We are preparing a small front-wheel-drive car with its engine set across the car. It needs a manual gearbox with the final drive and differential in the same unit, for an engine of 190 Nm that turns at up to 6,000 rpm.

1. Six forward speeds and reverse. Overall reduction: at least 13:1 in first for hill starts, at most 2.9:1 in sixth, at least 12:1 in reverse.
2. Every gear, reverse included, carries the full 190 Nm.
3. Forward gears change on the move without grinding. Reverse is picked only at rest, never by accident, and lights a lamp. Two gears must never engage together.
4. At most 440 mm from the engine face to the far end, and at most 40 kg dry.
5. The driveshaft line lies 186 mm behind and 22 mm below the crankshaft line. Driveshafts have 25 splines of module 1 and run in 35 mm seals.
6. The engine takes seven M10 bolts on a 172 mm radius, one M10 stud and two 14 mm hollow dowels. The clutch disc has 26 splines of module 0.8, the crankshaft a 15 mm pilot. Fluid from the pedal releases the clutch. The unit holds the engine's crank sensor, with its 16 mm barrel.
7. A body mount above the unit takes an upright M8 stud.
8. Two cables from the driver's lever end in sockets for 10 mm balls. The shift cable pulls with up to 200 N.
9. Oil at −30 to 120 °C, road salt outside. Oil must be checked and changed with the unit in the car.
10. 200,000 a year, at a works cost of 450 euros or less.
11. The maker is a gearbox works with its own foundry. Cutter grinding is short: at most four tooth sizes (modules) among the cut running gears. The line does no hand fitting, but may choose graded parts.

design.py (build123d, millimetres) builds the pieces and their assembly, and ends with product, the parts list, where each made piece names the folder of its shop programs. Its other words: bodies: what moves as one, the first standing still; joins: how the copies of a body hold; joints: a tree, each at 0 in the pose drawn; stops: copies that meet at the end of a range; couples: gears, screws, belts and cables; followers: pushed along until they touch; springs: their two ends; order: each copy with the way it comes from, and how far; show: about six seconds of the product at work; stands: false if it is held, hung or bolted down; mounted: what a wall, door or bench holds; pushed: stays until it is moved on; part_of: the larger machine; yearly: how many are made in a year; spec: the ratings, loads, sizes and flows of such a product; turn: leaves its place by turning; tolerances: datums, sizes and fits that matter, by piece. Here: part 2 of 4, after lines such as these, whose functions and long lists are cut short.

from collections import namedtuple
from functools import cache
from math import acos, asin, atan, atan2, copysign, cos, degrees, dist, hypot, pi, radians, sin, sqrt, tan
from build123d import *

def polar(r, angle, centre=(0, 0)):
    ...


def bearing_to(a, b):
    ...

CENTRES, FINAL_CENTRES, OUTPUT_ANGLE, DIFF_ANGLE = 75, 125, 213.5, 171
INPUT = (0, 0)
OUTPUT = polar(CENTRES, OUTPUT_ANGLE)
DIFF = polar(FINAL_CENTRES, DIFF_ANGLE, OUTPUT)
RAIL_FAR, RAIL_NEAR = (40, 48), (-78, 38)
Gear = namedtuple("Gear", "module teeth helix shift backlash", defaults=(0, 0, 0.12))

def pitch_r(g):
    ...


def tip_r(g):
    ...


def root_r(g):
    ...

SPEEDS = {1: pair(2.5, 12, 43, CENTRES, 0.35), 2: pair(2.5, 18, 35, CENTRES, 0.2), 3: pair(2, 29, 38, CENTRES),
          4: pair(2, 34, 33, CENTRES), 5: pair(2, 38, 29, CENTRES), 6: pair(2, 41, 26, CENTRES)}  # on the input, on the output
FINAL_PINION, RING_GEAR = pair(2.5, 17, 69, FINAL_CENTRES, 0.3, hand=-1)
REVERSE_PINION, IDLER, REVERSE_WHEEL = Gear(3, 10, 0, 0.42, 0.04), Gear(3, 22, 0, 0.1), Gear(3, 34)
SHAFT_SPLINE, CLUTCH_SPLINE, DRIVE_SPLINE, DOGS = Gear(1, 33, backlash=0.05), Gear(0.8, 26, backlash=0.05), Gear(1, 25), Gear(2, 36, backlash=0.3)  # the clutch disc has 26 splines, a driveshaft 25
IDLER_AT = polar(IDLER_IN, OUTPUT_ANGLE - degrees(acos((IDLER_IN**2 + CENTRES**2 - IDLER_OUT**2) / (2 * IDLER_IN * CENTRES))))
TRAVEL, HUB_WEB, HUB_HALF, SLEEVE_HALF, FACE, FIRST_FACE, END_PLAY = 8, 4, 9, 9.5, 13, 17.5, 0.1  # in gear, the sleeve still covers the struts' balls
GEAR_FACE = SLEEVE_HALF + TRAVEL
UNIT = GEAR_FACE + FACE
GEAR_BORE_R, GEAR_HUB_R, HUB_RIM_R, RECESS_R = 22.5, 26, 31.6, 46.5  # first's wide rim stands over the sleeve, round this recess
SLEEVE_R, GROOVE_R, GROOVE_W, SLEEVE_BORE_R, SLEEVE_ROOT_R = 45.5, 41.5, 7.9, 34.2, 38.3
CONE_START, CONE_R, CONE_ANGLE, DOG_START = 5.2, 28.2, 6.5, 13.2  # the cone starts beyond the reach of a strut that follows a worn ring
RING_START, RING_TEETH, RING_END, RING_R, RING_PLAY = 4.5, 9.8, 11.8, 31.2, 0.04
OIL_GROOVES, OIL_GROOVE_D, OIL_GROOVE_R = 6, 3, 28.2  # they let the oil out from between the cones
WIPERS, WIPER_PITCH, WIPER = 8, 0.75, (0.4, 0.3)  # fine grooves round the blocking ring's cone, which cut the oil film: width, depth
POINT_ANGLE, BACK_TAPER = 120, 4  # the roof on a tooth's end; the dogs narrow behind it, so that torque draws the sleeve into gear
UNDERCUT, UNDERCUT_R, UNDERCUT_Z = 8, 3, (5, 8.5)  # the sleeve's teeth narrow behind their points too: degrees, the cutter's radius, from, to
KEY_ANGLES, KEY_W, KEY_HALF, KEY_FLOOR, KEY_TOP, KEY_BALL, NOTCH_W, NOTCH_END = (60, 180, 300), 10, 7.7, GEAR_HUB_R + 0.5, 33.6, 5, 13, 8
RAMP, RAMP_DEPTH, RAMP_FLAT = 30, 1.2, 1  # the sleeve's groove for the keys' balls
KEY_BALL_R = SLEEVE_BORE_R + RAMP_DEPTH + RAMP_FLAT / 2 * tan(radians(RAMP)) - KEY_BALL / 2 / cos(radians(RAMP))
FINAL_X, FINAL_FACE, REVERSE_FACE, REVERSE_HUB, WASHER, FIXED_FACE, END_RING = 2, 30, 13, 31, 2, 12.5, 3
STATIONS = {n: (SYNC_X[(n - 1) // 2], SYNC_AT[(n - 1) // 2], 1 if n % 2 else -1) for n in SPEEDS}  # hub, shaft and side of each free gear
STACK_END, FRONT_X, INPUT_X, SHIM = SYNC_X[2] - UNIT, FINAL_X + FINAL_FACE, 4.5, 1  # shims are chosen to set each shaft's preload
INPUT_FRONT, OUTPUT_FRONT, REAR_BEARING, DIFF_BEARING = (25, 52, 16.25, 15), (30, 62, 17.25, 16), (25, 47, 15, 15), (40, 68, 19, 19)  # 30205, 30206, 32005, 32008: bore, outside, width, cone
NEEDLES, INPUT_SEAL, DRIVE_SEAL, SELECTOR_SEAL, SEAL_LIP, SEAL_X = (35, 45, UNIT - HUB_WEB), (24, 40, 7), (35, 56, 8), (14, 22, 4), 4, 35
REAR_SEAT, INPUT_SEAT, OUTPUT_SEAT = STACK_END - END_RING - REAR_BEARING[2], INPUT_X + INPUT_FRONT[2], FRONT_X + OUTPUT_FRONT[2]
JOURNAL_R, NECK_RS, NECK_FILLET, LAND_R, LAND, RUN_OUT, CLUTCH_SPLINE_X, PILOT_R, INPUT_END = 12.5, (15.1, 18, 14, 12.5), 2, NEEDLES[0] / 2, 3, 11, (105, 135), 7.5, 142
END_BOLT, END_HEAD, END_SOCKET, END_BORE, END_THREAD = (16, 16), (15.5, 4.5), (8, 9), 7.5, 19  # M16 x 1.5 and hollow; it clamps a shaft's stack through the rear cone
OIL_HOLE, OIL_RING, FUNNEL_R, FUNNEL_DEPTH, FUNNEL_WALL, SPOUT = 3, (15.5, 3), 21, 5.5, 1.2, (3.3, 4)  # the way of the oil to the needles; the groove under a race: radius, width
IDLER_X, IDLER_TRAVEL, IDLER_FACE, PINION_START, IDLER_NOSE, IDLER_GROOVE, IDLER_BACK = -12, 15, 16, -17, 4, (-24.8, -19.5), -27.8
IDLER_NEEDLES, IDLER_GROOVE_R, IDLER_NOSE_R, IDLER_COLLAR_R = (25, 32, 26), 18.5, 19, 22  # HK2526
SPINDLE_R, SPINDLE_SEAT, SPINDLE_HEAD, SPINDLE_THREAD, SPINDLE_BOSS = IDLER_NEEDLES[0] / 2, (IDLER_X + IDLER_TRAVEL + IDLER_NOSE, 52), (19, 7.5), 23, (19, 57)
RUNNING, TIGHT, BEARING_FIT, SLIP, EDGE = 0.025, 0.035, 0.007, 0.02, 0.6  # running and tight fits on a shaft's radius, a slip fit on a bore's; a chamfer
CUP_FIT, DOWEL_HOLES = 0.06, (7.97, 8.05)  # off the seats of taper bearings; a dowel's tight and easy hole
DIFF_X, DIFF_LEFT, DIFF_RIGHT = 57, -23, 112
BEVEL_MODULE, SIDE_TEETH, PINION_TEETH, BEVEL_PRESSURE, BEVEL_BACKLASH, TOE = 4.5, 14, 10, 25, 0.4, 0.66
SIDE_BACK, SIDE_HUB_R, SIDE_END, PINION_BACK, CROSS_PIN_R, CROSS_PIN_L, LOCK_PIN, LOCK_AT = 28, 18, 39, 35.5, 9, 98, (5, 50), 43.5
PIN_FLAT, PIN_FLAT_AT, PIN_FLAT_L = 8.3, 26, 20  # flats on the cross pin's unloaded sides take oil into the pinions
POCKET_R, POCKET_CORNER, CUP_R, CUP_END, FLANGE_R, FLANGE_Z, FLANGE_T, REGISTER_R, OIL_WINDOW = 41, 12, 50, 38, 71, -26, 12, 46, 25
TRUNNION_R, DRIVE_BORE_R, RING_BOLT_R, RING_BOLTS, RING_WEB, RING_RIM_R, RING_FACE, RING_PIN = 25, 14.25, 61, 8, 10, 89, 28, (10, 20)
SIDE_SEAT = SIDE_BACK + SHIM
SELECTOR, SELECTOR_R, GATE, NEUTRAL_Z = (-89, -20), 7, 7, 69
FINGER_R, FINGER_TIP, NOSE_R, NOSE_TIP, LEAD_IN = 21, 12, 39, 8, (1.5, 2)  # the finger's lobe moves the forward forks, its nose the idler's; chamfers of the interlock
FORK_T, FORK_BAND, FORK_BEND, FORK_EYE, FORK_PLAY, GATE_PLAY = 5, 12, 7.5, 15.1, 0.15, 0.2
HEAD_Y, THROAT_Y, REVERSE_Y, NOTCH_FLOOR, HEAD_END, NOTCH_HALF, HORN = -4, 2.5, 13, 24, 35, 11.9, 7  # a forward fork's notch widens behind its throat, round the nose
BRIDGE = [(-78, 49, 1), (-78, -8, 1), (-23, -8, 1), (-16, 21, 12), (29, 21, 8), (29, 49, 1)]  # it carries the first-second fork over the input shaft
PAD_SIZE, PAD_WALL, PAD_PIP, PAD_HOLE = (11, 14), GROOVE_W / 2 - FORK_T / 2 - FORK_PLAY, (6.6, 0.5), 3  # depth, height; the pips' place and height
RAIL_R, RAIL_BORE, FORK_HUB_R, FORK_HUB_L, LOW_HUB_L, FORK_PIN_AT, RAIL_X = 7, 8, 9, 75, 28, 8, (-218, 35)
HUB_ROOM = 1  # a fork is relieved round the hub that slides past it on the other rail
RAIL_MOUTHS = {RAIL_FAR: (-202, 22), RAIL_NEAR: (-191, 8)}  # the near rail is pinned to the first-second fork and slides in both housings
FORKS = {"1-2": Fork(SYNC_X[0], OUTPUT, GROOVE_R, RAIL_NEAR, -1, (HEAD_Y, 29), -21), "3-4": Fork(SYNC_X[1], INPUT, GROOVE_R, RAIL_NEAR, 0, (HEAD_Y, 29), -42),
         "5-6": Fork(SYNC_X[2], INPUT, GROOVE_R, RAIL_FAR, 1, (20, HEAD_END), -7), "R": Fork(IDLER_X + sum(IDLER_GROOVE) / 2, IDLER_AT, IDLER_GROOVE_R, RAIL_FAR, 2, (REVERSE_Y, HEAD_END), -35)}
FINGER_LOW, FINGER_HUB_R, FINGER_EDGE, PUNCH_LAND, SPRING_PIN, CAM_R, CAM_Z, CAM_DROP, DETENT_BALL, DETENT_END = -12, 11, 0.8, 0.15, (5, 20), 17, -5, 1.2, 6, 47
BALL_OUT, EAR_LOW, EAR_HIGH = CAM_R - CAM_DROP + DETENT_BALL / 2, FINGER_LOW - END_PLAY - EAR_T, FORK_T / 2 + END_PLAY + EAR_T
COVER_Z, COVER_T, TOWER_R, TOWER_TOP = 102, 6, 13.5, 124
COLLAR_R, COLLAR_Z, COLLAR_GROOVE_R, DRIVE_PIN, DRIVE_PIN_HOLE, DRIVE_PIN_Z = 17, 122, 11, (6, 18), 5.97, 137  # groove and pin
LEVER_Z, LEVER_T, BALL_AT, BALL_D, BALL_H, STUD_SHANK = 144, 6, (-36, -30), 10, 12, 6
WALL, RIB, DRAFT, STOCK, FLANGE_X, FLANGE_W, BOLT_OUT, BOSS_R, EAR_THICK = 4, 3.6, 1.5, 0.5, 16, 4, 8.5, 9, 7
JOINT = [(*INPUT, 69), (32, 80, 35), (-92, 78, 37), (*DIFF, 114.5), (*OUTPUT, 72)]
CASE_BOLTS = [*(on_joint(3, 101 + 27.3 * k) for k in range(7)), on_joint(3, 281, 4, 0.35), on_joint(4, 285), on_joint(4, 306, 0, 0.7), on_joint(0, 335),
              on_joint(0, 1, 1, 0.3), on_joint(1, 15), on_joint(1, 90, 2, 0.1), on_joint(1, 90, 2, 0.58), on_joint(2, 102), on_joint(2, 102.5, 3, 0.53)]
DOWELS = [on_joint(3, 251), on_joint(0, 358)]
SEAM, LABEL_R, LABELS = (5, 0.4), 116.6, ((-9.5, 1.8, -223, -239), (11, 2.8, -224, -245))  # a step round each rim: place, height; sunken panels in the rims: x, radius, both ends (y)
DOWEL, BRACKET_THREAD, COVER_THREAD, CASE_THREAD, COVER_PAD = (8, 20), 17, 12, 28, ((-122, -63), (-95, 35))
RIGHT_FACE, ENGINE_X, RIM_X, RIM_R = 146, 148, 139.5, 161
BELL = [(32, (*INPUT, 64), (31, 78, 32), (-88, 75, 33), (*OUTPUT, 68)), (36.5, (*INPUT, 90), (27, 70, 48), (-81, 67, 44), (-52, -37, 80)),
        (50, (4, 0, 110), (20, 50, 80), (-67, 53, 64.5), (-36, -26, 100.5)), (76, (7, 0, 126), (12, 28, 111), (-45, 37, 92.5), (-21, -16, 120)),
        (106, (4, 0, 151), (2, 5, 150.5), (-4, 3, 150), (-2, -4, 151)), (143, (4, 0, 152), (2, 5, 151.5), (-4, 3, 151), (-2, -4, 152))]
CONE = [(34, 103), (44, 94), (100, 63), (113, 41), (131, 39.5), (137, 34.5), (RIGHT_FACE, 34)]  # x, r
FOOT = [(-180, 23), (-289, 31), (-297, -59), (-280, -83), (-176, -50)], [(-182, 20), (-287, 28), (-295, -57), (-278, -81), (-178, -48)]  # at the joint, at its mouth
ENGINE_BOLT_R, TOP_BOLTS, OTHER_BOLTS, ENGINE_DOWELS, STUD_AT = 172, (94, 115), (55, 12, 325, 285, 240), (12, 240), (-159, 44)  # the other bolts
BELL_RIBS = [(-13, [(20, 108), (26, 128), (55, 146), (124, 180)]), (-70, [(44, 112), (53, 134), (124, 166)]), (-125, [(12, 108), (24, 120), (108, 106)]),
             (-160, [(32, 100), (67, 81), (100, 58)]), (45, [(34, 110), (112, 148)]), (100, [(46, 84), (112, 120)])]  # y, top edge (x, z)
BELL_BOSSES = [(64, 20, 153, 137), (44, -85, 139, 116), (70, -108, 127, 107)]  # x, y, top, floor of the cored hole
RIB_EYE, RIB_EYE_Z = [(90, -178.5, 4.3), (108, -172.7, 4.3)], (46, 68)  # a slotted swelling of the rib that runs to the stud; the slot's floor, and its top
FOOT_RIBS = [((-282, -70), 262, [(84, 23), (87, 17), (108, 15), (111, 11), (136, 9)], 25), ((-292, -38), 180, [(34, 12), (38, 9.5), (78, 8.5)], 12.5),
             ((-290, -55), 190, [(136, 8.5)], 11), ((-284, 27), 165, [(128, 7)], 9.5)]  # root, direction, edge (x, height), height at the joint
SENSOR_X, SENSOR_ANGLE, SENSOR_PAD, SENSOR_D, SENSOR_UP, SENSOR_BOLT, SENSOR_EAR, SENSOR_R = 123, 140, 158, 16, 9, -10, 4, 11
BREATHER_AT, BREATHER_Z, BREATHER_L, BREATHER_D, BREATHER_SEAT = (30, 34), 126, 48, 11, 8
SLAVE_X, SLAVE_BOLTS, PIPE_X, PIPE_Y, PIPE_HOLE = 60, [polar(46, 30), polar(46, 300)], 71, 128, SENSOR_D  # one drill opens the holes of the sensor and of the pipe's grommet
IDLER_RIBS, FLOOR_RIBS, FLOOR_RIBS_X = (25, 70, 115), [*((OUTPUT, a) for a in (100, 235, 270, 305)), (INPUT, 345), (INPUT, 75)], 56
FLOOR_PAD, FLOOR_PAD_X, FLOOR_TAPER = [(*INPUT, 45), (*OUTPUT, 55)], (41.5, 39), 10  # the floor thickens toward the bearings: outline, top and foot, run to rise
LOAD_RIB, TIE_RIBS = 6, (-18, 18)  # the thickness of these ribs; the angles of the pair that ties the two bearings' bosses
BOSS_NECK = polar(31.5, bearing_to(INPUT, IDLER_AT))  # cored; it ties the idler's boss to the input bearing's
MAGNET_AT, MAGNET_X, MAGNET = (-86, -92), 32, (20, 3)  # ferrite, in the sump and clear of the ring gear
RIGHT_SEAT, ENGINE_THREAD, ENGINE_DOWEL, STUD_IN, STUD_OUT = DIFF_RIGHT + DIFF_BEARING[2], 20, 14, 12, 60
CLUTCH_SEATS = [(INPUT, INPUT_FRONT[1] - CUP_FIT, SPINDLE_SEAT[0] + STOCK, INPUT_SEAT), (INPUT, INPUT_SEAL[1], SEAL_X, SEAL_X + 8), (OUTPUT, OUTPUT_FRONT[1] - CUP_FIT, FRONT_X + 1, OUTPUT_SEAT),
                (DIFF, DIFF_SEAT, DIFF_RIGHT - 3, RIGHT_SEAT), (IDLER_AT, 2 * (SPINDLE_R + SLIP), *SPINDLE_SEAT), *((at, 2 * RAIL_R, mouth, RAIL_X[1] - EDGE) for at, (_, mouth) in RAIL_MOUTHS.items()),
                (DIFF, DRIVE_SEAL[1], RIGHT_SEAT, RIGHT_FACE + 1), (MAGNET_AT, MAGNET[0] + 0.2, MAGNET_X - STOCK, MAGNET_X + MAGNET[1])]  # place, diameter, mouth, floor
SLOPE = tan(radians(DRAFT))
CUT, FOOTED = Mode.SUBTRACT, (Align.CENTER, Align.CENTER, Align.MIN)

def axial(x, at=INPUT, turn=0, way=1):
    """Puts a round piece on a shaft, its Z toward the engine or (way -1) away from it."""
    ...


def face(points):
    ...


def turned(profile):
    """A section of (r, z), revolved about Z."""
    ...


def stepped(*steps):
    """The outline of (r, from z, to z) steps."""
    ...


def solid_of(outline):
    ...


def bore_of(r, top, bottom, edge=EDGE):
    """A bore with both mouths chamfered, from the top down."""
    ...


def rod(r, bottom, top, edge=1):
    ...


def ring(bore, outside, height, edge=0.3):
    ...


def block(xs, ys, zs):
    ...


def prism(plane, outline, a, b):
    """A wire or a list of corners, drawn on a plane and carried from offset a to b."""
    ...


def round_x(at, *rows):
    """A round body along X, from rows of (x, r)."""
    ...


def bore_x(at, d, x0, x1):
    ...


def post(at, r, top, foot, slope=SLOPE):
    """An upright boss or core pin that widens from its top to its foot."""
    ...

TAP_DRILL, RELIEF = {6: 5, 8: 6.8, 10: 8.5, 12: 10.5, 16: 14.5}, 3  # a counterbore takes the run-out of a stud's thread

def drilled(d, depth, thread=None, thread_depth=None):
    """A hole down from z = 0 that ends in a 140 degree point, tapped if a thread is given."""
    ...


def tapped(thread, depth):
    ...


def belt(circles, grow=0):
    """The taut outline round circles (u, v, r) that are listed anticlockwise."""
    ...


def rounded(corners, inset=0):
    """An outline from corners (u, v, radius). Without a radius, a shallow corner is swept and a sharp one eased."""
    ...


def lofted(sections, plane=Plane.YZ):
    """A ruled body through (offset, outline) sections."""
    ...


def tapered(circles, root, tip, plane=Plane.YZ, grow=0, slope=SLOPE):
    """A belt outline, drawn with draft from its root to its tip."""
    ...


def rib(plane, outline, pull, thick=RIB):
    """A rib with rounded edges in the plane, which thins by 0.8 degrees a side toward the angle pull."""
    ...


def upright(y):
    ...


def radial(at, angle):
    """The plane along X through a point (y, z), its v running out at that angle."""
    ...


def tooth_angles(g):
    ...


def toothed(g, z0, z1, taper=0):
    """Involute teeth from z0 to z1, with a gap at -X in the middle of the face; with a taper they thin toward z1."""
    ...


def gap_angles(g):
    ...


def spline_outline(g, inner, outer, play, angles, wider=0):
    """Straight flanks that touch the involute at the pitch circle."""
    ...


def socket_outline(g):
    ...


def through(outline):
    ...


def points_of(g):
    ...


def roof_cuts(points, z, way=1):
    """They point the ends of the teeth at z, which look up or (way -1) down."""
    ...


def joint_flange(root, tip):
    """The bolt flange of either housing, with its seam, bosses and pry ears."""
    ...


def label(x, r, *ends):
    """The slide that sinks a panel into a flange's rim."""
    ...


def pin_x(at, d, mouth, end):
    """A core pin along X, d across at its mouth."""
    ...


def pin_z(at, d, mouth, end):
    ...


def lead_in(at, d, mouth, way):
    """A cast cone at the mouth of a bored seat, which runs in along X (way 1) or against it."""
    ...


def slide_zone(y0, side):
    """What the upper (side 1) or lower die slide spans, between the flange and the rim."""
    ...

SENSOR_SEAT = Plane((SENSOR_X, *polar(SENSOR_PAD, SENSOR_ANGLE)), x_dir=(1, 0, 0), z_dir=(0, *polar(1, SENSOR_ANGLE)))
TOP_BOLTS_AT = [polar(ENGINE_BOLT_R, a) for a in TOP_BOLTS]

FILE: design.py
@cache
def clutch_housing_form():
    """As cast: the outer body, and the hollows that the joint-side die, the engine-side die and the top slide leave in it."""
    deep = [([(*polar(124, TOP_BOLTS[0]), 34), *((*at, 11) for at in TOP_BOLTS_AT), (*polar(124, TOP_BOLTS[1]), 32)], 119.5),
            ([(-132, 36, 14), (*STUD_AT, 11), (-156, 0, 17), (-132, -8, 14)], 119)]  # outline, x of its back
    lobes = [*(lobe for lobe, _ in deep), *([(*polar(ENGINE_BOLT_R, a), 12), (*polar(122, a), 38)] for a in OTHER_BOLTS)]
    cone = round_x(DIFF, *CONE)
    with BuildPart() as chamber:
        add([lofted([(x, belt(JOINT, g)) for x, g in ((-2, -WALL + 0.3), (FLANGE_X, -4.2), (31, -6.3), (34, -9), (35.5, -31))]), round_x(DIFF, (30, 100), (42.5, 90), (97.5, 59.5), (DIFF_RIGHT - 3, 40))])
        add([round_x(at, (x, r), (60, r + 1.5)) for at, x, r in ((INPUT, SPINDLE_SEAT[0] + STOCK, 30.5), (OUTPUT, FRONT_X + 1, 35), (IDLER_AT, SPINDLE_SEAT[0] - STOCK, SPINDLE_BOSS[0]),
                                                                 *((at, x, 11) for at, (_, x) in RAIL_MOUTHS.items()), (MAGNET_AT, MAGNET_X - STOCK, 13))], mode=CUT)
        add([round_x(BOSS_NECK, (8.5, 8.5), (45, 9.5)), *(rib(radial(IDLER_AT, a), [(9, 14), (45, 14), (45, 115), (9, 115)], 180, LOAD_RIB) for a in IDLER_RIBS)], mode=CUT)
        add([round_x(INPUT, (6, 25.6), (INPUT_SEAT - STOCK, 25.2), (INPUT_SEAT - STOCK, 23), (SEAL_X, 22.6), (SEAL_X, 19.7), (56, 19.1)), round_x(OUTPUT, (30, 30.6), (48.5, 29.7), (48.5, 27), (51.5, 26)),
             round_x(DIFF, (106, 33.7), (130.5, 32.6), (130.5, 27.6), (RIGHT_FACE - 2, 27.1)), pin_x(IDLER_AT, 2 * SPINDLE_R - 0.7, 6, SPINDLE_SEAT[1] - STOCK), pin_x(MAGNET_AT, 19.4, MAGNET_X - 1, MAGNET_X + 3.5),
             *(pin_x(at, 13.5, x - 1, RAIL_X[1]) for at, (_, x) in RAIL_MOUTHS.items())])
        add([lead_in(at, d, mouth, 1) for at, d, mouth, _ in CLUTCH_SEATS[:-2]])
    with BuildPart() as bell_room:
        add([lofted([(x + (7 if x > 140 else 3.5), belt(circles, -3.6)) for x, *circles in BELL[1:]]), *(tapered(lobe, ENGINE_X + 2, x + 6, grow=-4.4) for lobe, x in deep)])
        add([cone, round_x(INPUT, (30, 25.5), (SLAVE_X, 24.5)), round_x(OUTPUT, (30, 37.5), (FLOOR_RIBS_X + 0.3, 36), (FLOOR_RIBS_X + 1, 33)), round_x(IDLER_AT, (30, SPINDLE_BOSS[0]), (SPINDLE_BOSS[1] + STOCK, SPINDLE_BOSS[0] - 1)),
             *(rib(radial(at, a), [(33, 21), (FLOOR_RIBS_X, 21), (FLOOR_RIBS_X, 135), (33, 135)], 0, LOAD_RIB) for at, a in FLOOR_RIBS),
             *(rib(radial(INPUT, OUTPUT_ANGLE + a), [(33, 21), (FLOOR_RIBS_X, 21), (FLOOR_RIBS_X, 46), (33, 46)], 0, LOAD_RIB) for a in TIE_RIBS), tapered(FLOOR_PAD, *FLOOR_PAD_X, slope=-FLOOR_TAPER),
             *(round_x(at, (30, 6.5), (SLAVE_X + STOCK, 5.7)) for at in SLAVE_BOLTS), *(round_x(at, (100, 10), (ENGINE_X + 3, 8.7)) for at in (STUD_AT, *TOP_BOLTS_AT))], mode=CUT)
    with BuildPart() as foot_room:
        add(lofted([(x, rounded([(*p, 8) for p in FOOT[1]], wall)) for x, wall in ((30, 4.7), (ENGINE_X + 2, 2.6))]))
        add([cone, round_x(DIFF, (20, 114), (33, 113.6), (38, 109.5), (40, 84.5))], mode=CUT)
    with BuildPart() as foot:
        add(lofted([(x, rounded([(*p, 6) for p in corners])) for x, corners in zip((12, RIGHT_FACE), FOOT)]))
        split(bisect_by=Plane((RIGHT_FACE - 4, -195, 0), z_dir=(1, -0.07, 0)), keep=Keep.BOTTOM)
    with BuildPart() as housing:
        add([*joint_flange(FLANGE_X, -STOCK), round_x(INPUT, (RIM_X, RIM_R + 0.3), (ENGINE_X + STOCK, RIM_R)), *(tapered(lobe, RIM_X, ENGINE_X + STOCK) for lobe in lobes)])
        add([slide_zone(-400, side) for side in (1, -1)], mode=CUT)
        add([lofted([*((x, belt(JOINT, g)) for x, g in ((8, 0), (33, -0.7), (38, -5))), (42, belt([(0.4 * y - 55, 0.4 * z, 0.4 * r) for y, z, r in JOINT]))]),
             lofted([(x, belt(circles)) for x, *circles in BELL]), cone, foot.part])
        add([*(tapered(lobe, RIM_X + 5, x - 1, grow=-0.5, slope=0.01) - [Pos(x - RIM_X, 0, 0) * slide_zone(-400, side) for side in (1, -1)] for lobe, x in deep),
             *(rib(upright(y), [*top, (top[-1][0] + 3, 20), (top[0][0] - 3, 20)], 90) for y, top in BELL_RIBS),
             *(rib(upright(y), [(26, -20), (30, -z), (60, -z - 24), (116, -z - 44), (120, -20)], 270) for y, z in ((-60, 104), (-10, 112), (45, 106)))])
        add([rib(Plane.YZ.offset(68), [(-125, 10), (-125, 104), (-134, 104), (-190, 66), (-190, 10)], 90),
             rib(Plane((20, -204, 0), x_dir=(117, 38, 0), z_dir=(38, -117, 0)), [(0, 0), (0, 90), (24, 87), (62, 71), (95, 66), (127, 62), (127, 0)], 90, 4.5),
             *(post((x, y), 7.5, top, floor - 25) for x, y, top, floor in BELL_BOSSES), post(BREATHER_AT, 8, BREATHER_Z, 100), tapered(RIB_EYE, RIB_EYE_Z[1], 0, Plane.XY, slope=-SLOPE / 2),
             round_x((-245, 56), (30, 9.8), (64, 9), (65, 8)), rib(radial(DIFF, 127), [(40, 40), (40, 93), (66, 91), (104, 82), (106, 40)], 0),
             *(rib(radial(at, angle), [(12, 0), (12, high), *edge, (edge[-1][0], 0)], 0) for at, angle, edge, high in FOOT_RIBS),
             tapered([(0, SENSOR_UP, 12), (0, SENSOR_BOLT, 11)], -8, 0, SENSOR_SEAT, grow=11, slope=11 / 8)])
        add(label(*LABELS[1]), mode=CUT)
    joint_side = [chamber.part, pin_x((-245, 56), 10, 25, 60), pin_x(BOSS_NECK, 4.2, 5, 19), *(pin_x(at, 6.4, -1, FLANGE_X) for at in CASE_BOLTS), *(pin_x(at, 7.4, -1, 11) for at in DOWELS)]
    engine_side = [bell_room.part, foot_room.part, lead_in(DIFF, DRIVE_SEAL[1], RIGHT_FACE, -1) + pin_x(DIFF, DRIVE_SEAL[1] + 2.8, ENGINE_X + 2, RIGHT_FACE + 0.9), pin_x(polar(28.4, bearing_to(INPUT, IDLER_AT)), 5.1, FLOOR_PAD_X[0] + STOCK, 24),
                   *(pin_x(at, 4.7, SLAVE_X + 1, 44) for at in SLAVE_BOLTS), *(pin_x(at, 8.1, ENGINE_X + 1, 125) for at in (STUD_AT, *TOP_BOLTS_AT))]
    slide = [*(pin_z((x, y), 7, top + 1, floor) for x, y, top, floor in BELL_BOSSES), pin_z(BREATHER_AT, 7.5, BREATHER_Z + 1, 113),
             tapered(RIB_EYE, RIB_EYE_Z[1] + 2, RIB_EYE_Z[0], Plane.XY, grow=-2.1)]
    return housing.part, joint_side, engine_side, slide


@cache
def make_clutch_housing():
    outer, *hollows = clutch_housing_form()
    with BuildPart() as housing:
        add(outer)
        add(sum(hollows, []), mode=CUT)
        split(bisect_by=Plane.YZ)
        split(bisect_by=Plane.YZ.offset(ENGINE_X), keep=Keep.BOTTOM)
        add([*(bore_x(at, d, mouth - 1, floor) for at, d, mouth, floor in CLUTCH_SEATS), bore_x(INPUT, 25, SEAL_X, SLAVE_X + 1), bore_x(DIFF, 60, RIGHT_FACE, ENGINE_X + 1),
             axial(0, IDLER_AT) * solid_of(stepped((SPINDLE_BOSS[0] + 1, 0, SPINDLE_SEAT[0]), (5.25, SPINDLE_SEAT[0], SPINDLE_BOSS[1]), (11, SPINDLE_BOSS[1], SPINDLE_BOSS[1] + 1))),
             *(bore_x(at, 8, -1, CASE_THREAD) for at in CASE_BOLTS), *(bore_x(at, 2 * RAIL_R - 0.3, mouth, RAIL_X[1]) for at, (_, mouth) in RAIL_MOUTHS.items()),
             *(bore_x(at, 14, SLAVE_X, SLAVE_X + 1) for at in SLAVE_BOLTS), *(axial(0, at, way=-1) * drilled(7.7, DOWEL[1] / 2 + 1, DOWEL_HOLES[0], DOWEL[1] / 2) for at in DOWELS)], mode=CUT)
        add([*(axial(ENGINE_X, at) * tapped(10, ENGINE_THREAD) for at in (STUD_AT, *TOP_BOLTS_AT)), *(axial(SLAVE_X, at) * tapped(6, COVER_THREAD) for at in SLAVE_BOLTS),
             *(bore_x(polar(ENGINE_BOLT_R, a), 11, RIM_X - 1, ENGINE_X + 1) for a in OTHER_BOLTS),
             SENSOR_SEAT * post((0, SENSOR_UP), SENSOR_D / 2, 1, -16, 0), SENSOR_SEAT * post((0, SENSOR_BOLT), 3, 1, -16, 0),
             post(BREATHER_AT, BREATHER_SEAT / 2, BREATHER_Z + 1, 98, 0), prism(upright(PIPE_Y), Wire.make_circle(PIPE_HOLE / 2, Plane((PIPE_X, 0))), -12, 12)], mode=CUT)
        add([bore_x(polar(ENGINE_BOLT_R, a), ENGINE_DOWEL, ENGINE_X - 4, ENGINE_X + 1) for a in ENGINE_DOWELS], mode=CUT)
    return housing.part


# ---- Shafts and gears
TEETH_START = {n: UNIT - FIRST_FACE if n == 1 else GEAR_FACE for n in SPEEDS}
PINION_X = {n: sorted(x + way * s for s in (TEETH_START[n], UNIT)) for n, (x, _, way) in STATIONS.items()}
LAND_START, SPLINE_END, SHAFT_END = PINION_X[2][0] - WASHER - LAND, STACK_END + 0.5, REAR_SEAT + 0.5  # splines and shafts end short, so that the end bolts clamp the stacks
WAIST_X = PINION_X[1][0] - 19  # the hob runs out here, behind first's pinion
INPUT_STEPS = [(JOURNAL_R + BEARING_FIT, SHAFT_END, SPLINE_END), (SHAFT_SPLINE, SPLINE_END, LAND_START - RUN_OUT), (NECK_RS[0], LAND_START - RUN_OUT, LAND_START),
               (LAND_R, LAND_START, PINION_X[2][0]), (SPEEDS[2][0], *PINION_X[2]), (NECK_RS[1], PINION_X[2][1], WAIST_X), (NECK_RS[2], WAIST_X, PINION_X[1][0]),
               (SPEEDS[1][0], *PINION_X[1]), (NECK_RS[3], PINION_X[1][1], PINION_START), (REVERSE_PINION, PINION_START, INPUT_X),
               (JOURNAL_R + BEARING_FIT, INPUT_X, INPUT_SEAT), (INPUT_SEAL[0] / 2, INPUT_SEAT, CLUTCH_SPLINE_X[0] - RUN_OUT),
               (9.3, CLUTCH_SPLINE_X[0] - RUN_OUT, CLUTCH_SPLINE_X[0]), (CLUTCH_SPLINE, *CLUTCH_SPLINE_X), (PILOT_R, CLUTCH_SPLINE_X[1], INPUT_END)]  # radius or teeth, from, to
OUTPUT_STEPS = [(JOURNAL_R + BEARING_FIT, SHAFT_END, SPLINE_END), (SHAFT_SPLINE, SPLINE_END, FINAL_X - LAND - RUN_OUT), (NECK_RS[0], FINAL_X - LAND - RUN_OUT, FINAL_X - LAND),
                (LAND_R, FINAL_X - LAND, FINAL_X), (FINAL_PINION, FINAL_X, FRONT_X), (OUTPUT_FRONT[0] / 2 + BEARING_FIT, FRONT_X, OUTPUT_SEAT - 1)]
RACE_X = {n: x + way * (UNIT + HUB_WEB) / 2 for n, (x, _, way) in STATIONS.items()}
# Fillets: radius, shoulder, the way that the neck runs. Oil leaves the bore under each race, but reaches first's along the splines, where the shaft is loaded most
Shaft = namedtuple("Shaft", "steps fillets races holes")
INPUT_SHAFT = Shaft(INPUT_STEPS, [(NECK_RS[0], LAND_START, -1), (NECK_RS[1], PINION_X[2][1], 1), (NECK_RS[2], WAIST_X, 1), (NECK_RS[3], PINION_X[1][1], 1)], (3, 4, 5, 6), (3, 4, 5, 6))
OUTPUT_SHAFT = Shaft(OUTPUT_STEPS, [(NECK_RS[0], FINAL_X - LAND, -1)], (1, 2), (2,))


def shaft_outline(steps, over_teeth=tip_r):
    (r0, z0), *middle, (r1, z1) = stepped(*((over_teeth(r) if isinstance(r, Gear) else r, *span) for r, *span in steps))
    return [(r0 - 1, z0), (r0, z0 + 1), *middle, (r1, z1 - 1), (r1 - 1, z1)]


def oil_bore_depth(shaft):
    return round(RACE_X[shaft.holes[0]] + OIL_HOLE - SHAFT_END)


def neck_fillet(r, z, way):
    a, b = (r, z + way * NECK_FILLET), (r + NECK_FILLET, z)
    return turned(Wire([*Wire.make_polygon([b, (r - 1, z), (r - 1, a[1]), a], False).edges(), Edge.make_tangent_arc(a, (0, -way), b)]))


def make_shaft(shaft):
    with BuildPart() as piece:
        add(solid_of(shaft_outline(shaft.steps, lambda g: root_r(g) - 0.1)))
        add([*(toothed(*step) for step in shaft.steps if isinstance(step[0], Gear)), *(neck_fillet(*corner) for corner in shaft.fillets)])
        add([Pos(0, 0, SHAFT_END) * Rot(180, 0, 0) * drilled(TAP_DRILL[END_BOLT[0]], oil_bore_depth(shaft), END_BOLT[0], END_THREAD),
             *(Pos(0, 0, RACE_X[n] - OIL_RING[1] / 2) * turned(stepped((OIL_RING[0], OIL_RING[1], 0), (LAND_R + 1, 0, OIL_RING[1]))) for n in shaft.races)], mode=CUT)
        add([bore_x((0, RACE_X[n]), OIL_HOLE, 0, LAND_R + 1) for n in shaft.holes], mode=CUT)
    return piece.part

END_BOLT_OUTLINE = [*rod(END_BOLT[0] / 2, -END_BOLT[1], 0)[:2], (END_BOLT[0] / 2, 0), (END_HEAD[0], 0), *rod(END_HEAD[0], 0, END_HEAD[1])[2:]]


def make_end_bolt():
    with BuildPart() as bolt:
        add(solid_of(END_BOLT_OUTLINE))
        Hole(END_BORE / 2)
        with BuildSketch(Plane.XY.offset(END_HEAD[1])):
            RegularPolygon(END_SOCKET[0] / 2, 6, major_radius=False)
        extrude(amount=-END_SOCKET[1], mode=CUT)
    return bolt.part


def make_funnel():
    """A cup round the end bolt's head. Oil gathers behind its floor and runs through the spout into the shaft. The bearing's shim keeps it in."""
    (spout, reach), floor, rim = SPOUT, FUNNEL_DEPTH - FUNNEL_WALL, FUNNEL_R + 0.05
    return turned([(spout - 1, -reach), (spout - 0.1, -reach), (spout + 0.1, floor), (rim - FUNNEL_WALL - 0.1, floor), (rim - FUNNEL_WALL, 0.2), (rim, 0.2), (rim, 3),
                   (rim - 0.1, FUNNEL_DEPTH - 0.8), (rim - 0.5, FUNNEL_DEPTH), (spout - 0.4, FUNNEL_DEPTH), (spout - 0.9, floor)])


def make_needle_race():
    with BuildPart() as race:
        add(ring(NEEDLES[0], 40, NEEDLES[2]))
        add(bore_x((0, NEEDLES[2] / 2), 2.5, 0, NEEDLES[1]), mode=CUT)
    return race.part


FREE = {n: SPEEDS[n][n < 3] for n in SPEEDS}
FREE_ENDS = HUB_WEB + END_PLAY, UNIT - END_PLAY
FREE_BORE = bore_of(GEAR_BORE_R, *FREE_ENDS[::-1])
TEETH_END = {n: FREE_ENDS[1] - 0.5 * (n == 2) for n in SPEEDS}  # second's teeth clear the washer on the input shaft
SPLINE_BORE_R = pitch_r(SHAFT_SPLINE) - 0.8 * SHAFT_SPLINE.module


def make_free_gear(n):
    """Runs on needles, and carries a dog ring on its hub."""
    with BuildPart() as gear:
        add(toothed(FREE[n], TEETH_START[n], TEETH_END[n]))
        if TEETH_START[n] < GEAR_FACE:
            Cylinder(RECESS_R, GEAR_FACE, align=FOOTED, mode=CUT)
        add(post((0, 0), GEAR_HUB_R, *FREE_ENDS, 0))
        add(solid_of(FREE_BORE), mode=CUT)
    return gear.part


def make_fixed_gear(n):
    with BuildPart() as gear:
        add(toothed(SPEEDS[n][1], 0, FIXED_FACE))
        add(through(socket_outline(SHAFT_SPLINE)), mode=CUT)
    return gear.part


REVERSE_BORE = [(LAND_R + 0.4, FINAL_X), *stepped((LAND_R + 0.06, FINAL_X - 0.3, FINAL_X - LAND - 1))]  # it sits on the land beside the final pinion


def make_reverse_wheel():
    with BuildPart() as wheel:
        add(toothed(REVERSE_WHEEL, FINAL_X - REVERSE_FACE, FINAL_X))
        add(post((0, 0), GEAR_HUB_R, FINAL_X, FINAL_X - REVERSE_HUB, 0))
        add([through(socket_outline(SHAFT_SPLINE)), solid_of(REVERSE_BORE)], mode=CUT)
        add(roof_cuts(points_of(REVERSE_WHEEL), FINAL_X - REVERSE_FACE, -1), mode=CUT)
    return wheel.part


IDLER_HUB = stepped((IDLER_COLLAR_R, IDLER_BACK, IDLER_GROOVE[0]), (IDLER_GROOVE_R, *IDLER_GROOVE), (IDLER_COLLAR_R, IDLER_GROOVE[1], -IDLER_FACE))
IDLER_BORE = bore_of(IDLER_NEEDLES[1] / 2 - SLIP, IDLER_NOSE, IDLER_BACK)  # the press fit sizes the drawn cup
SPINDLE_END = IDLER_X + IDLER_BACK
SPINDLE = [*stepped((SPINDLE_HEAD[0], SPINDLE_END - SPINDLE_HEAD[1], SPINDLE_END)), (SPINDLE_R, SPINDLE_END), *rod(SPINDLE_R, 0, SPINDLE_SEAT[1])[2:]]


def make_idler():
    with BuildPart() as idler:
        add([toothed(IDLER, -IDLER_FACE, 0), solid_of(IDLER_HUB), post((0, 0), IDLER_NOSE_R, IDLER_NOSE, 0, 0)])
        add([solid_of(IDLER_BORE), *roof_cuts(points_of(IDLER), 0)], mode=CUT)
    return idler.part


def make_spindle():
    """It slips into its seat, and a bolt from the clutch's side draws it onto the floor, in liquid gasket. Its head stops the idler in neutral."""
    with BuildPart() as spindle:
        add(solid_of(SPINDLE))
        add(Pos(0, 0, SPINDLE_SEAT[1]) * tapped(10, SPINDLE_THREAD), mode=CUT)
    return spindle.part


SPACER_L = 2 * (UNIT - FIXED_FACE)
SPACER = [*bore_of(LAND_R + 0.1, SPACER_L, 0, 0.3), *rod(LAND_R + 3, 0, SPACER_L, 0.3)]
THRUST_WASHER = 2 * LAND_R + 0.2, 2 * GEAR_HUB_R
END_RING_SECTION = [*stepped((JOURNAL_R + 0.05, END_RING, EDGE)), (JOURNAL_R + 0.3, EDGE), (JOURNAL_R + 0.3 + EDGE, 0), *stepped((GEAR_HUB_R, 0, WASHER), (LAND_R + 1, WASHER, END_RING))]  # its step backs the needle race


def make_thrust_washer():
    with BuildPart() as washer:
        Cylinder(THRUST_WASHER[1] / 2, WASHER, align=FOOTED)
        Hole(THRUST_WASHER[0] / 2)
    return washer.part


# ---- Synchronisers
def cone_r(s):
    return CONE_R + (s - CONE_START) * tan(radians(CONE_ANGLE))


RAMP_W = RAMP_FLAT / 2 + RAMP_DEPTH / tan(radians(RAMP))
BALL_GROOVE = [(SLEEVE_BORE_R, RAMP_W), (SLEEVE_BORE_R + RAMP_DEPTH, RAMP_FLAT / 2), (SLEEVE_BORE_R + RAMP_DEPTH, -RAMP_FLAT / 2), (SLEEVE_BORE_R, -RAMP_W)]
SLEEVE_RIM = [*rod(SLEEVE_R, -SLEEVE_HALF, SLEEVE_HALF, EDGE)[:2], (SLEEVE_R, -GROOVE_W / 2), *stepped((GROOVE_R, -GROOVE_W / 2, GROOVE_W / 2)), (SLEEVE_R, GROOVE_W / 2),
              *rod(SLEEVE_R, -SLEEVE_HALF, SLEEVE_HALF, EDGE)[2:]]
DOG_BORE = bore_of(GEAR_HUB_R + SLIP, GEAR_FACE, CONE_START)
DOG_CONE = [(CONE_R, CONE_START), (cone_r(DOG_START), DOG_START)]
RING_CONE = [(cone_r(s) + RING_PLAY, s) for s in (RING_END, RING_START)]
WIPER_Z = [(RING_START + RING_END - WIPER[0]) / 2 + (k - (WIPERS - 1) / 2) * WIPER_PITCH for k in range(WIPERS)]
SLEEVE_GAPS = gap_angles(DOGS)[::2]  # the sleeve has a tooth for every second gap of the dogs, which leaves room to undercut it
SLEEVE_OUTLINE = spline_outline(DOGS, SLEEVE_BORE_R, SLEEVE_ROOT_R, 0.05, SLEEVE_GAPS, 180 / DOGS.teeth)
SLEEVE_POINTS = points_of(DOGS)._replace(angles=tooth_angles(DOGS), start=SLEEVE_BORE_R - 4, end=SLEEVE_ROOT_R)


def undercut_path():
    """The corners of the cutter's way round the sleeve's gap at +X: out along one flank, and back along the other."""
    tip, root = map(Vector, spline_outline(DOGS, SLEEVE_BORE_R, SLEEVE_ROOT_R, 0.05, [0], 180 / DOGS.teeth)[:2])
    along = (root - tip).normalized()
    off = along.rotate(Axis.Z, 90) * (UNDERCUT_R - (UNDERCUT_Z[1] - UNDERCUT_Z[0]) * tan(radians(UNDERCUT)))
    a, b = tip - along * (UNDERCUT_R + 0.5) + off, root + off
    return [(a.X, a.Y), (b.X, b.Y), (b.X, -b.Y), (a.X, -a.Y)]


def make_hub():
    with BuildPart() as hub:
        add(toothed(DOGS, -HUB_HALF, HUB_HALF))
        with Locations((0, 0, HUB_HALF), (0, 0, -HUB_HALF)):
            Cylinder(HUB_RIM_R, 2 * (HUB_HALF - HUB_WEB), mode=CUT)
        with PolarLocations(KEY_FLOOR, len(KEY_ANGLES), KEY_ANGLES[0]):
            Box(SLEEVE_R, KEY_W + 0.2, 3 * HUB_HALF, align=(Align.MIN, Align.CENTER, Align.CENTER), mode=CUT)
        add(through(socket_outline(SHAFT_SPLINE)), mode=CUT)
    return hub.part


def make_sleeve():
    with BuildPart() as sleeve:
        add(solid_of(SLEEVE_RIM))
        add([through(SLEEVE_OUTLINE), solid_of(BALL_GROOVE)], mode=CUT)
        for way in (1, -1):
            undercut = tapered([(*p, UNDERCUT_R) for p in undercut_path()], way * UNDERCUT_Z[0], way * (SLEEVE_HALF + 1), Plane.XY, slope=tan(radians(UNDERCUT)))
            add([Rot(0, 0, a) * undercut for a in SLEEVE_GAPS], mode=CUT)
            add(roof_cuts(SLEEVE_POINTS, way * SLEEVE_HALF, way), mode=CUT)
    return sleeve.part


def make_dog_ring():
    with BuildPart() as dogs:
        add([toothed(DOGS, DOG_START, GEAR_FACE, BACK_TAPER), solid_of(DOG_CONE)])
        add([solid_of(DOG_BORE), *roof_cuts(points_of(DOGS), DOG_START, -1)], mode=CUT)
    return dogs.part


def make_blocking_ring():
    with BuildPart() as blocker:
        add([toothed(DOGS, RING_TEETH, RING_END), post((0, 0), RING_R, RING_TEETH, RING_START, 0)])
        add([solid_of(RING_CONE), *roof_cuts(points_of(DOGS), RING_TEETH, -1)], mode=CUT)
        add([post((0, 0), cone_r(z) + WIPER[1], z + WIPER[0], z, 0) for z in WIPER_Z], mode=CUT)
        with PolarLocations(RING_R, len(KEY_ANGLES), KEY_ANGLES[0]):
            Box(10, NOTCH_W, 2 * NOTCH_END, mode=CUT)
        with PolarLocations(OIL_GROOVE_R, OIL_GROOVES, 180 / OIL_GROOVES):
            Hole(OIL_GROOVE_D / 2, 2 * RING_END)
    return blocker.part


def make_key():
    """A bought strut: its ball stands on a spring inside it."""
    with BuildPart() as key:
        add([block((KEY_FLOOR, KEY_TOP), (-KEY_W / 2, KEY_W / 2), (-3.5, 3.5)), block((RING_R - 2, KEY_TOP), (-KEY_W / 2, KEY_W / 2), (-KEY_HALF, KEY_HALF))])
        add(bore_x((0, 0), KEY_BALL + 0.06, KEY_BALL_R - KEY_BALL / 2 - 1.4, KEY_TOP), mode=CUT)
    return key.part


# ---- Differential
def on_back_cone(teeth, height, share=1):
    """The point (r, z) that stands so high over the pitch circle of a bevel gear, whose apex is the origin."""
    mate = SIDE_TEETH + PINION_TEETH - teeth
    return tuple(share * (BEVEL_MODULE * a / 2 + height * b / hypot(teeth, mate)) for a, b in ((teeth, mate), (mate, -teeth)))


def bevel_outline(teeth, back):
    """Toe, face cone and back cone, from the apex's side to the back face."""
    tip, root = 0.8 * BEVEL_MODULE, -BEVEL_MODULE
    (r0, z0), (r1, z1) = on_back_cone(teeth, 0), on_back_cone(teeth, root)
    return [on_back_cone(teeth, root - 0.8, TOE), on_back_cone(teeth, tip, TOE), on_back_cone(teeth, tip), (r0 + (r1 - r0) * (back - z0) / (z1 - z0), back)]


def bevel_gaps(teeth):
    """The gaps between straight teeth with involute flanks, the first at +X."""
    mate, pressure = SIDE_TEETH + PINION_TEETH - teeth, radians(BEVEL_PRESSURE)
    virtual, pitch, sides = BEVEL_MODULE * teeth / 2 * hypot(teeth, mate) / mate, Vector(teeth, 0, mate) * BEVEL_MODULE / 2, []
    for height in (-BEVEL_MODULE, 0, BEVEL_MODULE):
        here, (r, z) = acos(min(1, virtual * cos(pressure) / (virtual + height))), on_back_cone(teeth, height)
        half = (pi * BEVEL_MODULE + BEVEL_BACKLASH) / 4 / virtual - tan(pressure) + pressure + tan(here) - here if height >= 0 else 0.42 * BEVEL_MODULE / (virtual + height)
        ray = Vector(*polar(r, degrees(half) * hypot(teeth, mate) / mate), z)
        sides.append(ray * pitch.dot(pitch) / ray.dot(pitch))
    other, peak = [Vector(p.X, -p.Y, p.Z) for p in sides], pitch + (Vector(sides[2].X, 0, sides[2].Z) - pitch) * 2
    section = lambda k: Wire([Edge.make_three_point_arc(*(p * k for p in sides)), *Wire.make_polygon([sides[2] * k, peak * k, other[2] * k], False).edges(),
                              Edge.make_three_point_arc(*(p * k for p in other[::-1])), Edge.make_line(other[0] * k, sides[0] * k)])
    gap = Solid.make_loft([section(TOE - 0.1), section(1.1)], ruled=True)
    return [Rot(0, 0, 360 * k / teeth) * gap for k in range(teeth)]


SIDE_OUTLINE = [*bevel_outline(SIDE_TEETH, SIDE_BACK - END_PLAY), *stepped((SIDE_HUB_R - RUNNING, SIDE_BACK - END_PLAY, SIDE_END - EDGE)), (SIDE_HUB_R - RUNNING - EDGE, SIDE_END)]
PINION_OUTLINE = bevel_outline(PINION_TEETH, PINION_BACK - END_PLAY)
CARRIER_LEFT, CARRIER_RIGHT, JOURNAL = DIFF_LEFT - DIFF_X, DIFF_RIGHT - DIFF_X, DIFF_BEARING[0] / 2 + BEARING_FIT
CARRIER_OUTLINE = [(REGISTER_R - RUNNING - EDGE, -SIDE_SEAT + 0.2), *stepped((REGISTER_R - RUNNING, -SIDE_SEAT + 0.2 + EDGE, FLANGE_Z), (FLANGE_R, FLANGE_Z, FLANGE_Z + FLANGE_T)),
                   (CUP_R, FLANGE_Z + FLANGE_T), (CUP_R, CUP_END - 3), (CUP_R - 3, CUP_END), *stepped((TRUNNION_R, CUP_END, CARRIER_RIGHT)),
                   (JOURNAL, CARRIER_RIGHT), *rod(JOURNAL, 0, CARRIER_RIGHT + DIFF_BEARING[2])[2:]]
CARRIER_BORE = stepped((DRIVE_BORE_R, CARRIER_RIGHT + DIFF_BEARING[2], SIDE_END + 1), (SIDE_HUB_R, SIDE_END + 1, SIDE_SEAT))
RING_TRUNNION = [*rod(JOURNAL, CARRIER_LEFT - DIFF_BEARING[2], 0)[:2], (JOURNAL, CARRIER_LEFT), *stepped((TRUNNION_R, CARRIER_LEFT, FLANGE_Z - RING_FACE))]
RING_BORE = [(REGISTER_R + EDGE, FLANGE_Z), *stepped((REGISTER_R, FLANGE_Z - EDGE, -SIDE_SEAT), (SIDE_HUB_R, -SIDE_SEAT, -SIDE_END - 1), (DRIVE_BORE_R, -SIDE_END - 1, CARRIER_LEFT - DIFF_BEARING[2]))]
RING_DISH = [(TRUNNION_R + 4, FLANGE_Z - RING_FACE - 10, 1), (TRUNNION_R + 7.5, FLANGE_Z - RING_WEB, 10), (RING_RIM_R - 2.5, FLANGE_Z - RING_WEB, 6), (RING_RIM_R + 1, FLANGE_Z - RING_FACE - 10, 1)]
RING_BOLTS_AT = [polar(RING_BOLT_R, 360 * (k + 0.5) / RING_BOLTS) for k in range(RING_BOLTS)]
RING_PINS_AT = [polar(RING_BOLT_R, 360 * k / RING_BOLTS) for k in range(1, RING_BOLTS, 2)]  # the pins carry the torque if the flange slips


def make_side_gear():
    with BuildPart() as gear:
        add(solid_of(SIDE_OUTLINE))
        add([*bevel_gaps(SIDE_TEETH), through(socket_outline(DRIVE_SPLINE))], mode=CUT)  # takes a driveshaft of 25 splines, module 1
    return gear.part


def make_diff_pinion():
    with BuildPart() as pinion:
        add(solid_of(PINION_OUTLINE))
        add(bevel_gaps(PINION_TEETH), mode=CUT)
        Hole(CROSS_PIN_R, 2 * PINION_BACK)
    return pinion.part


def carrier_pocket():
    with BuildSketch() as pocket:
        Circle(POCKET_R)
        Rectangle(2 * (PINION_BACK + SHIM), 3 * POCKET_R, mode=Mode.INTERSECT)
        fillet(pocket.vertices(), POCKET_CORNER)
    return pocket.face()


def make_carrier():
    with BuildPart() as carrier:
        add(solid_of(CARRIER_OUTLINE))
        extrude(carrier_pocket(), SIDE_SEAT, both=True, mode=CUT)
        add(solid_of(CARRIER_BORE), mode=CUT)
        Cylinder(CROSS_PIN_R, 3 * CUP_R, rotation=(0, 90, 0), mode=CUT)
        with Locations((0, 0, OIL_WINDOW / 4)):
            Cylinder(OIL_WINDOW / 2, 3 * CUP_R, rotation=(90, 0, 0), mode=CUT)
        add([Pos(LOCK_AT, 0, CUP_END) * drilled(LOCK_PIN[0], LOCK_PIN[1] + 2), *(post(at, 5, FLANGE_Z + FLANGE_T, FLANGE_Z, 0) for at in RING_BOLTS_AT + RING_PINS_AT)], mode=CUT)
    return carrier.part


def make_ring_gear():
    """It also closes the carrier, and bears its left trunnion."""
    with BuildPart() as gear:
        add([toothed(RING_GEAR, FLANGE_Z - RING_FACE, FLANGE_Z), solid_of(RING_TRUNNION)])
        add([turned(rounded(RING_DISH)), solid_of(RING_BORE)], mode=CUT)
        with Locations(*RING_BOLTS_AT):
            Hole(5.25, DIFF_X)
        with Locations(*RING_PINS_AT):
            Hole(RING_PIN[0] / 2, DIFF_X)
    return gear.part


def make_cross_pin():
    with BuildPart() as pin:
        add(solid_of(rod(CROSS_PIN_R - RUNNING, -CROSS_PIN_L / 2, CROSS_PIN_L / 2)))
        with Locations((0, 0, LOCK_AT)):
            Cylinder(LOCK_PIN[0] / 2 + 0.1, 3 * CROSS_PIN_R, rotation=(90, 0, 0), mode=CUT)
        with Locations(*((0, side * (PIN_FLAT + 1), way * PIN_FLAT_AT) for side in (1, -1) for way in (1, -1))):
            Box(2 * CROSS_PIN_R, 2, PIN_FLAT_L, mode=CUT)
    return pin.part


# ---- Forks and rails
def level_z(fork):
    return NEUTRAL_Z + GATE * fork.level


def corners_of(outline):
    """The vertices at which an outline turns sharply."""
    tangents = lambda v: [e % t for e in outline.edges() for t in (0, 1) if (e @ t - Vector(v)).length < 1e-3]
    return [v for v in outline.vertices() if 20 < Vector.get_angle(*tangents(v)) < 160]


def pad_holes(fork):
    (y, z), out = fork.axis, fork.groove + GATE_PLAY + PAD_PIP[0]
    return [(y + side * out, z) for side in (1, -1) if fork.axis != IDLER_AT]

def fork_plate(fork):
    """The flat part of a fork (y, z), up to its bend."""
    (y, z), (near, far), inner, top = fork.axis, fork.neck, fork.groove + GATE_PLAY, level_z(fork) - FORK_T / 2 - FORK_BEND
    with BuildSketch() as plate:
        add([Face(belt([(y, z, fork.groove + FORK_BAND), (*fork.rail, FORK_EYE)])), face([(near, 36), (far, 36), (far, top + 9), (near, top + 9)])])
        if fork.axis == OUTPUT:
            add(Face(rounded(BRIDGE)))
        add([Face(belt([(y, z, inner), (y, z - 60, inner)])), face([(y - 70, z - 60), (y + 70, z - 60), (y + 70, z - 10), (y - 70, z - 10)])], mode=CUT)
        if pad_holes(fork):
            with Locations((y, z + PAD_SIZE[1] / 2 + 2.5)):
                RectangleRounded(2 * (inner + PAD_WALL), 30, 2.5, align=(Align.CENTER, Align.MAX), mode=CUT)
        fillet([v for v in corners_of(plate.face()) if v.Y < z], FORK_T / 2)
        split(bisect_by=Plane.XZ.offset(-top))
        with Locations(fork.rail):
            Circle(FORK_HUB_R + 0.05, mode=CUT)
        with Locations(RAIL_FAR if fork.rail == RAIL_NEAR else RAIL_NEAR):
            Circle(FORK_HUB_R + HUB_ROOM, mode=CUT)
    return plate.face()


def fork_arm(fork):
    """The head of a fork (distance from its plate, y), from the bend on."""
    (near, far), at, start = fork.neck, abs(SELECTOR[0] - fork.x), FORK_T / 2 + FORK_BEND
    if fork.axis == IDLER_AT:
        half, out = NOSE_TIP / 2 + GATE_PLAY, NOSE_TIP / 2 + HORN
        notch, horn = [(half, near, 1.5), (half, NOTCH_FLOOR, 1.5)], [(out, near, 2.5)]
    else:
        half, out = FINGER_TIP / 2 + GATE_PLAY, NOTCH_HALF + HORN
        notch, horn = [(half, HEAD_Y, 1.5), (half, THROAT_Y, 2.5), (NOTCH_HALF, REVERSE_Y, 4), (NOTCH_HALF, NOTCH_FLOOR, 4)], [(half + HORN, HEAD_Y, 2.5), (out, REVERSE_Y - 3, 6)]
    front = [(at - out - 12, near, 8), (at - half - HORN, HEAD_Y, 2.5)] if near > notch[0][1] else []
    back = [(at - NOTCH_HALF, HEAD_END, 4), (start + 1.5, far, 2.5)] if far < HEAD_END else []
    with BuildSketch() as arm:
        add(Face(rounded([(0, near, 1), *front, *((at - u, *rest) for u, *rest in notch), *((at + u, *rest) for u, *rest in notch[::-1] + horn), (at + out, HEAD_END, 5), *back, (0, far, 1)])))
        split(bisect_by=Plane.YZ.offset(start))
    return arm.face()


def make_fork(fork):
    start, level = FORK_T / 2 + FORK_BEND, level_z(fork)
    with BuildPart() as piece:
        extrude(Plane.YZ * fork_plate(fork), FORK_T / 2, both=True)
        extrude(Pos(0, 0, level) * fork_arm(fork), FORK_T / 2, both=True)
        with BuildSketch(Plane.XY.offset(level - start)), Locations((0, sum(fork.neck) / 2)):
            Rectangle(FORK_T, fork.neck[1] - fork.neck[0])
        revolve(axis=Axis((start, 0, level - start), (0, 1, 0)), revolution_arc=90)
        for at in pad_holes(fork):
            add(bore_x(at, PAD_HOLE, -FORK_T, FORK_T), mode=CUT)
    return piece.part if fork.x < SELECTOR[0] else piece.part.mirror(Plane.YZ)


def make_fork_pad():
    """A U that runs in the sleeve's groove; its pips snap into a hole of the fork's prong."""
    (depth, height), (at, pip) = PAD_SIZE, PAD_PIP
    with BuildPart() as pad:
        with BuildSketch():
            RectangleRounded(FORK_T + 2 * PAD_WALL, depth, 0.5, align=(Align.CENTER, Align.MIN))
            with Locations((0, PAD_WALL)):
                Rectangle(FORK_T, depth, align=(Align.CENTER, Align.MIN), mode=CUT)
        extrude(amount=height / 2, both=True, taper=0.6)
        add([round_x((at, 0), (side * (FORK_T / 2 + 0.2), PAD_HOLE / 2 - 0.05), (side * (FORK_T / 2 - 0.2), PAD_HOLE / 2 - 0.05), (side * (FORK_T / 2 - pip), PAD_HOLE / 2 - 0.6)) for side in (1, -1)])
    return pad.part


def tube(bore, outside, bottom, top, edge):
    return [*bore_of(bore, top, bottom, 0.4), *rod(outside, bottom, top, edge)]


RAIL = rod(RAIL_R - RUNNING, RAIL_X[0] + END_PLAY, RAIL_X[1] - END_PLAY)
LOW_RAIL = tube(RAIL_BORE / 2, RAIL_R - RUNNING, RAIL_X[0] + TRAVEL + 1, RAIL_X[1] - TRAVEL - 1, 1)  # hollow, so that oil passes from one blind seat to the other
FORK_HUB, LOW_HUB = (tube(RAIL_R, FORK_HUB_R, 0, length, 0.4) for length in (FORK_HUB_L, LOW_HUB_L))
FORK_PIN_X = FORKS["1-2"].x + FORKS["1-2"].hub + FORK_PIN_AT


def make_pinned(section, at):
    with BuildPart() as piece:
        add(turned(section))
        with Locations((0, 0, at)):
            Cylinder(SPRING_PIN[0] / 2, 3 * FORK_HUB_R, rotation=(90, 0, 0), mode=CUT)
    return piece.part


# ---- Selector
SELECTOR_SHAFT = rod(SELECTOR_R - RUNNING, NEUTRAL_Z + EAR_LOW, LEVER_Z + LEVER_T)
COLLAR_GROOVE = DRIVE_PIN_Z - DRIVE_PIN[0] / 2 - GATE_PLAY, DRIVE_PIN_Z + DRIVE_PIN[0] / 2 + GATE_PLAY
COLLAR_OUTLINE = stepped((COLLAR_R, COLLAR_Z, COLLAR_GROOVE[0]), (COLLAR_GROOVE_R, *COLLAR_GROOVE), (COLLAR_R, COLLAR_GROOVE[1], LEVER_Z))
COLLAR_BORE = stepped((SELECTOR_R, LEVER_Z, TOWER_TOP + GATE), (TOWER_R + 1, TOWER_TOP + GATE, COLLAR_Z))
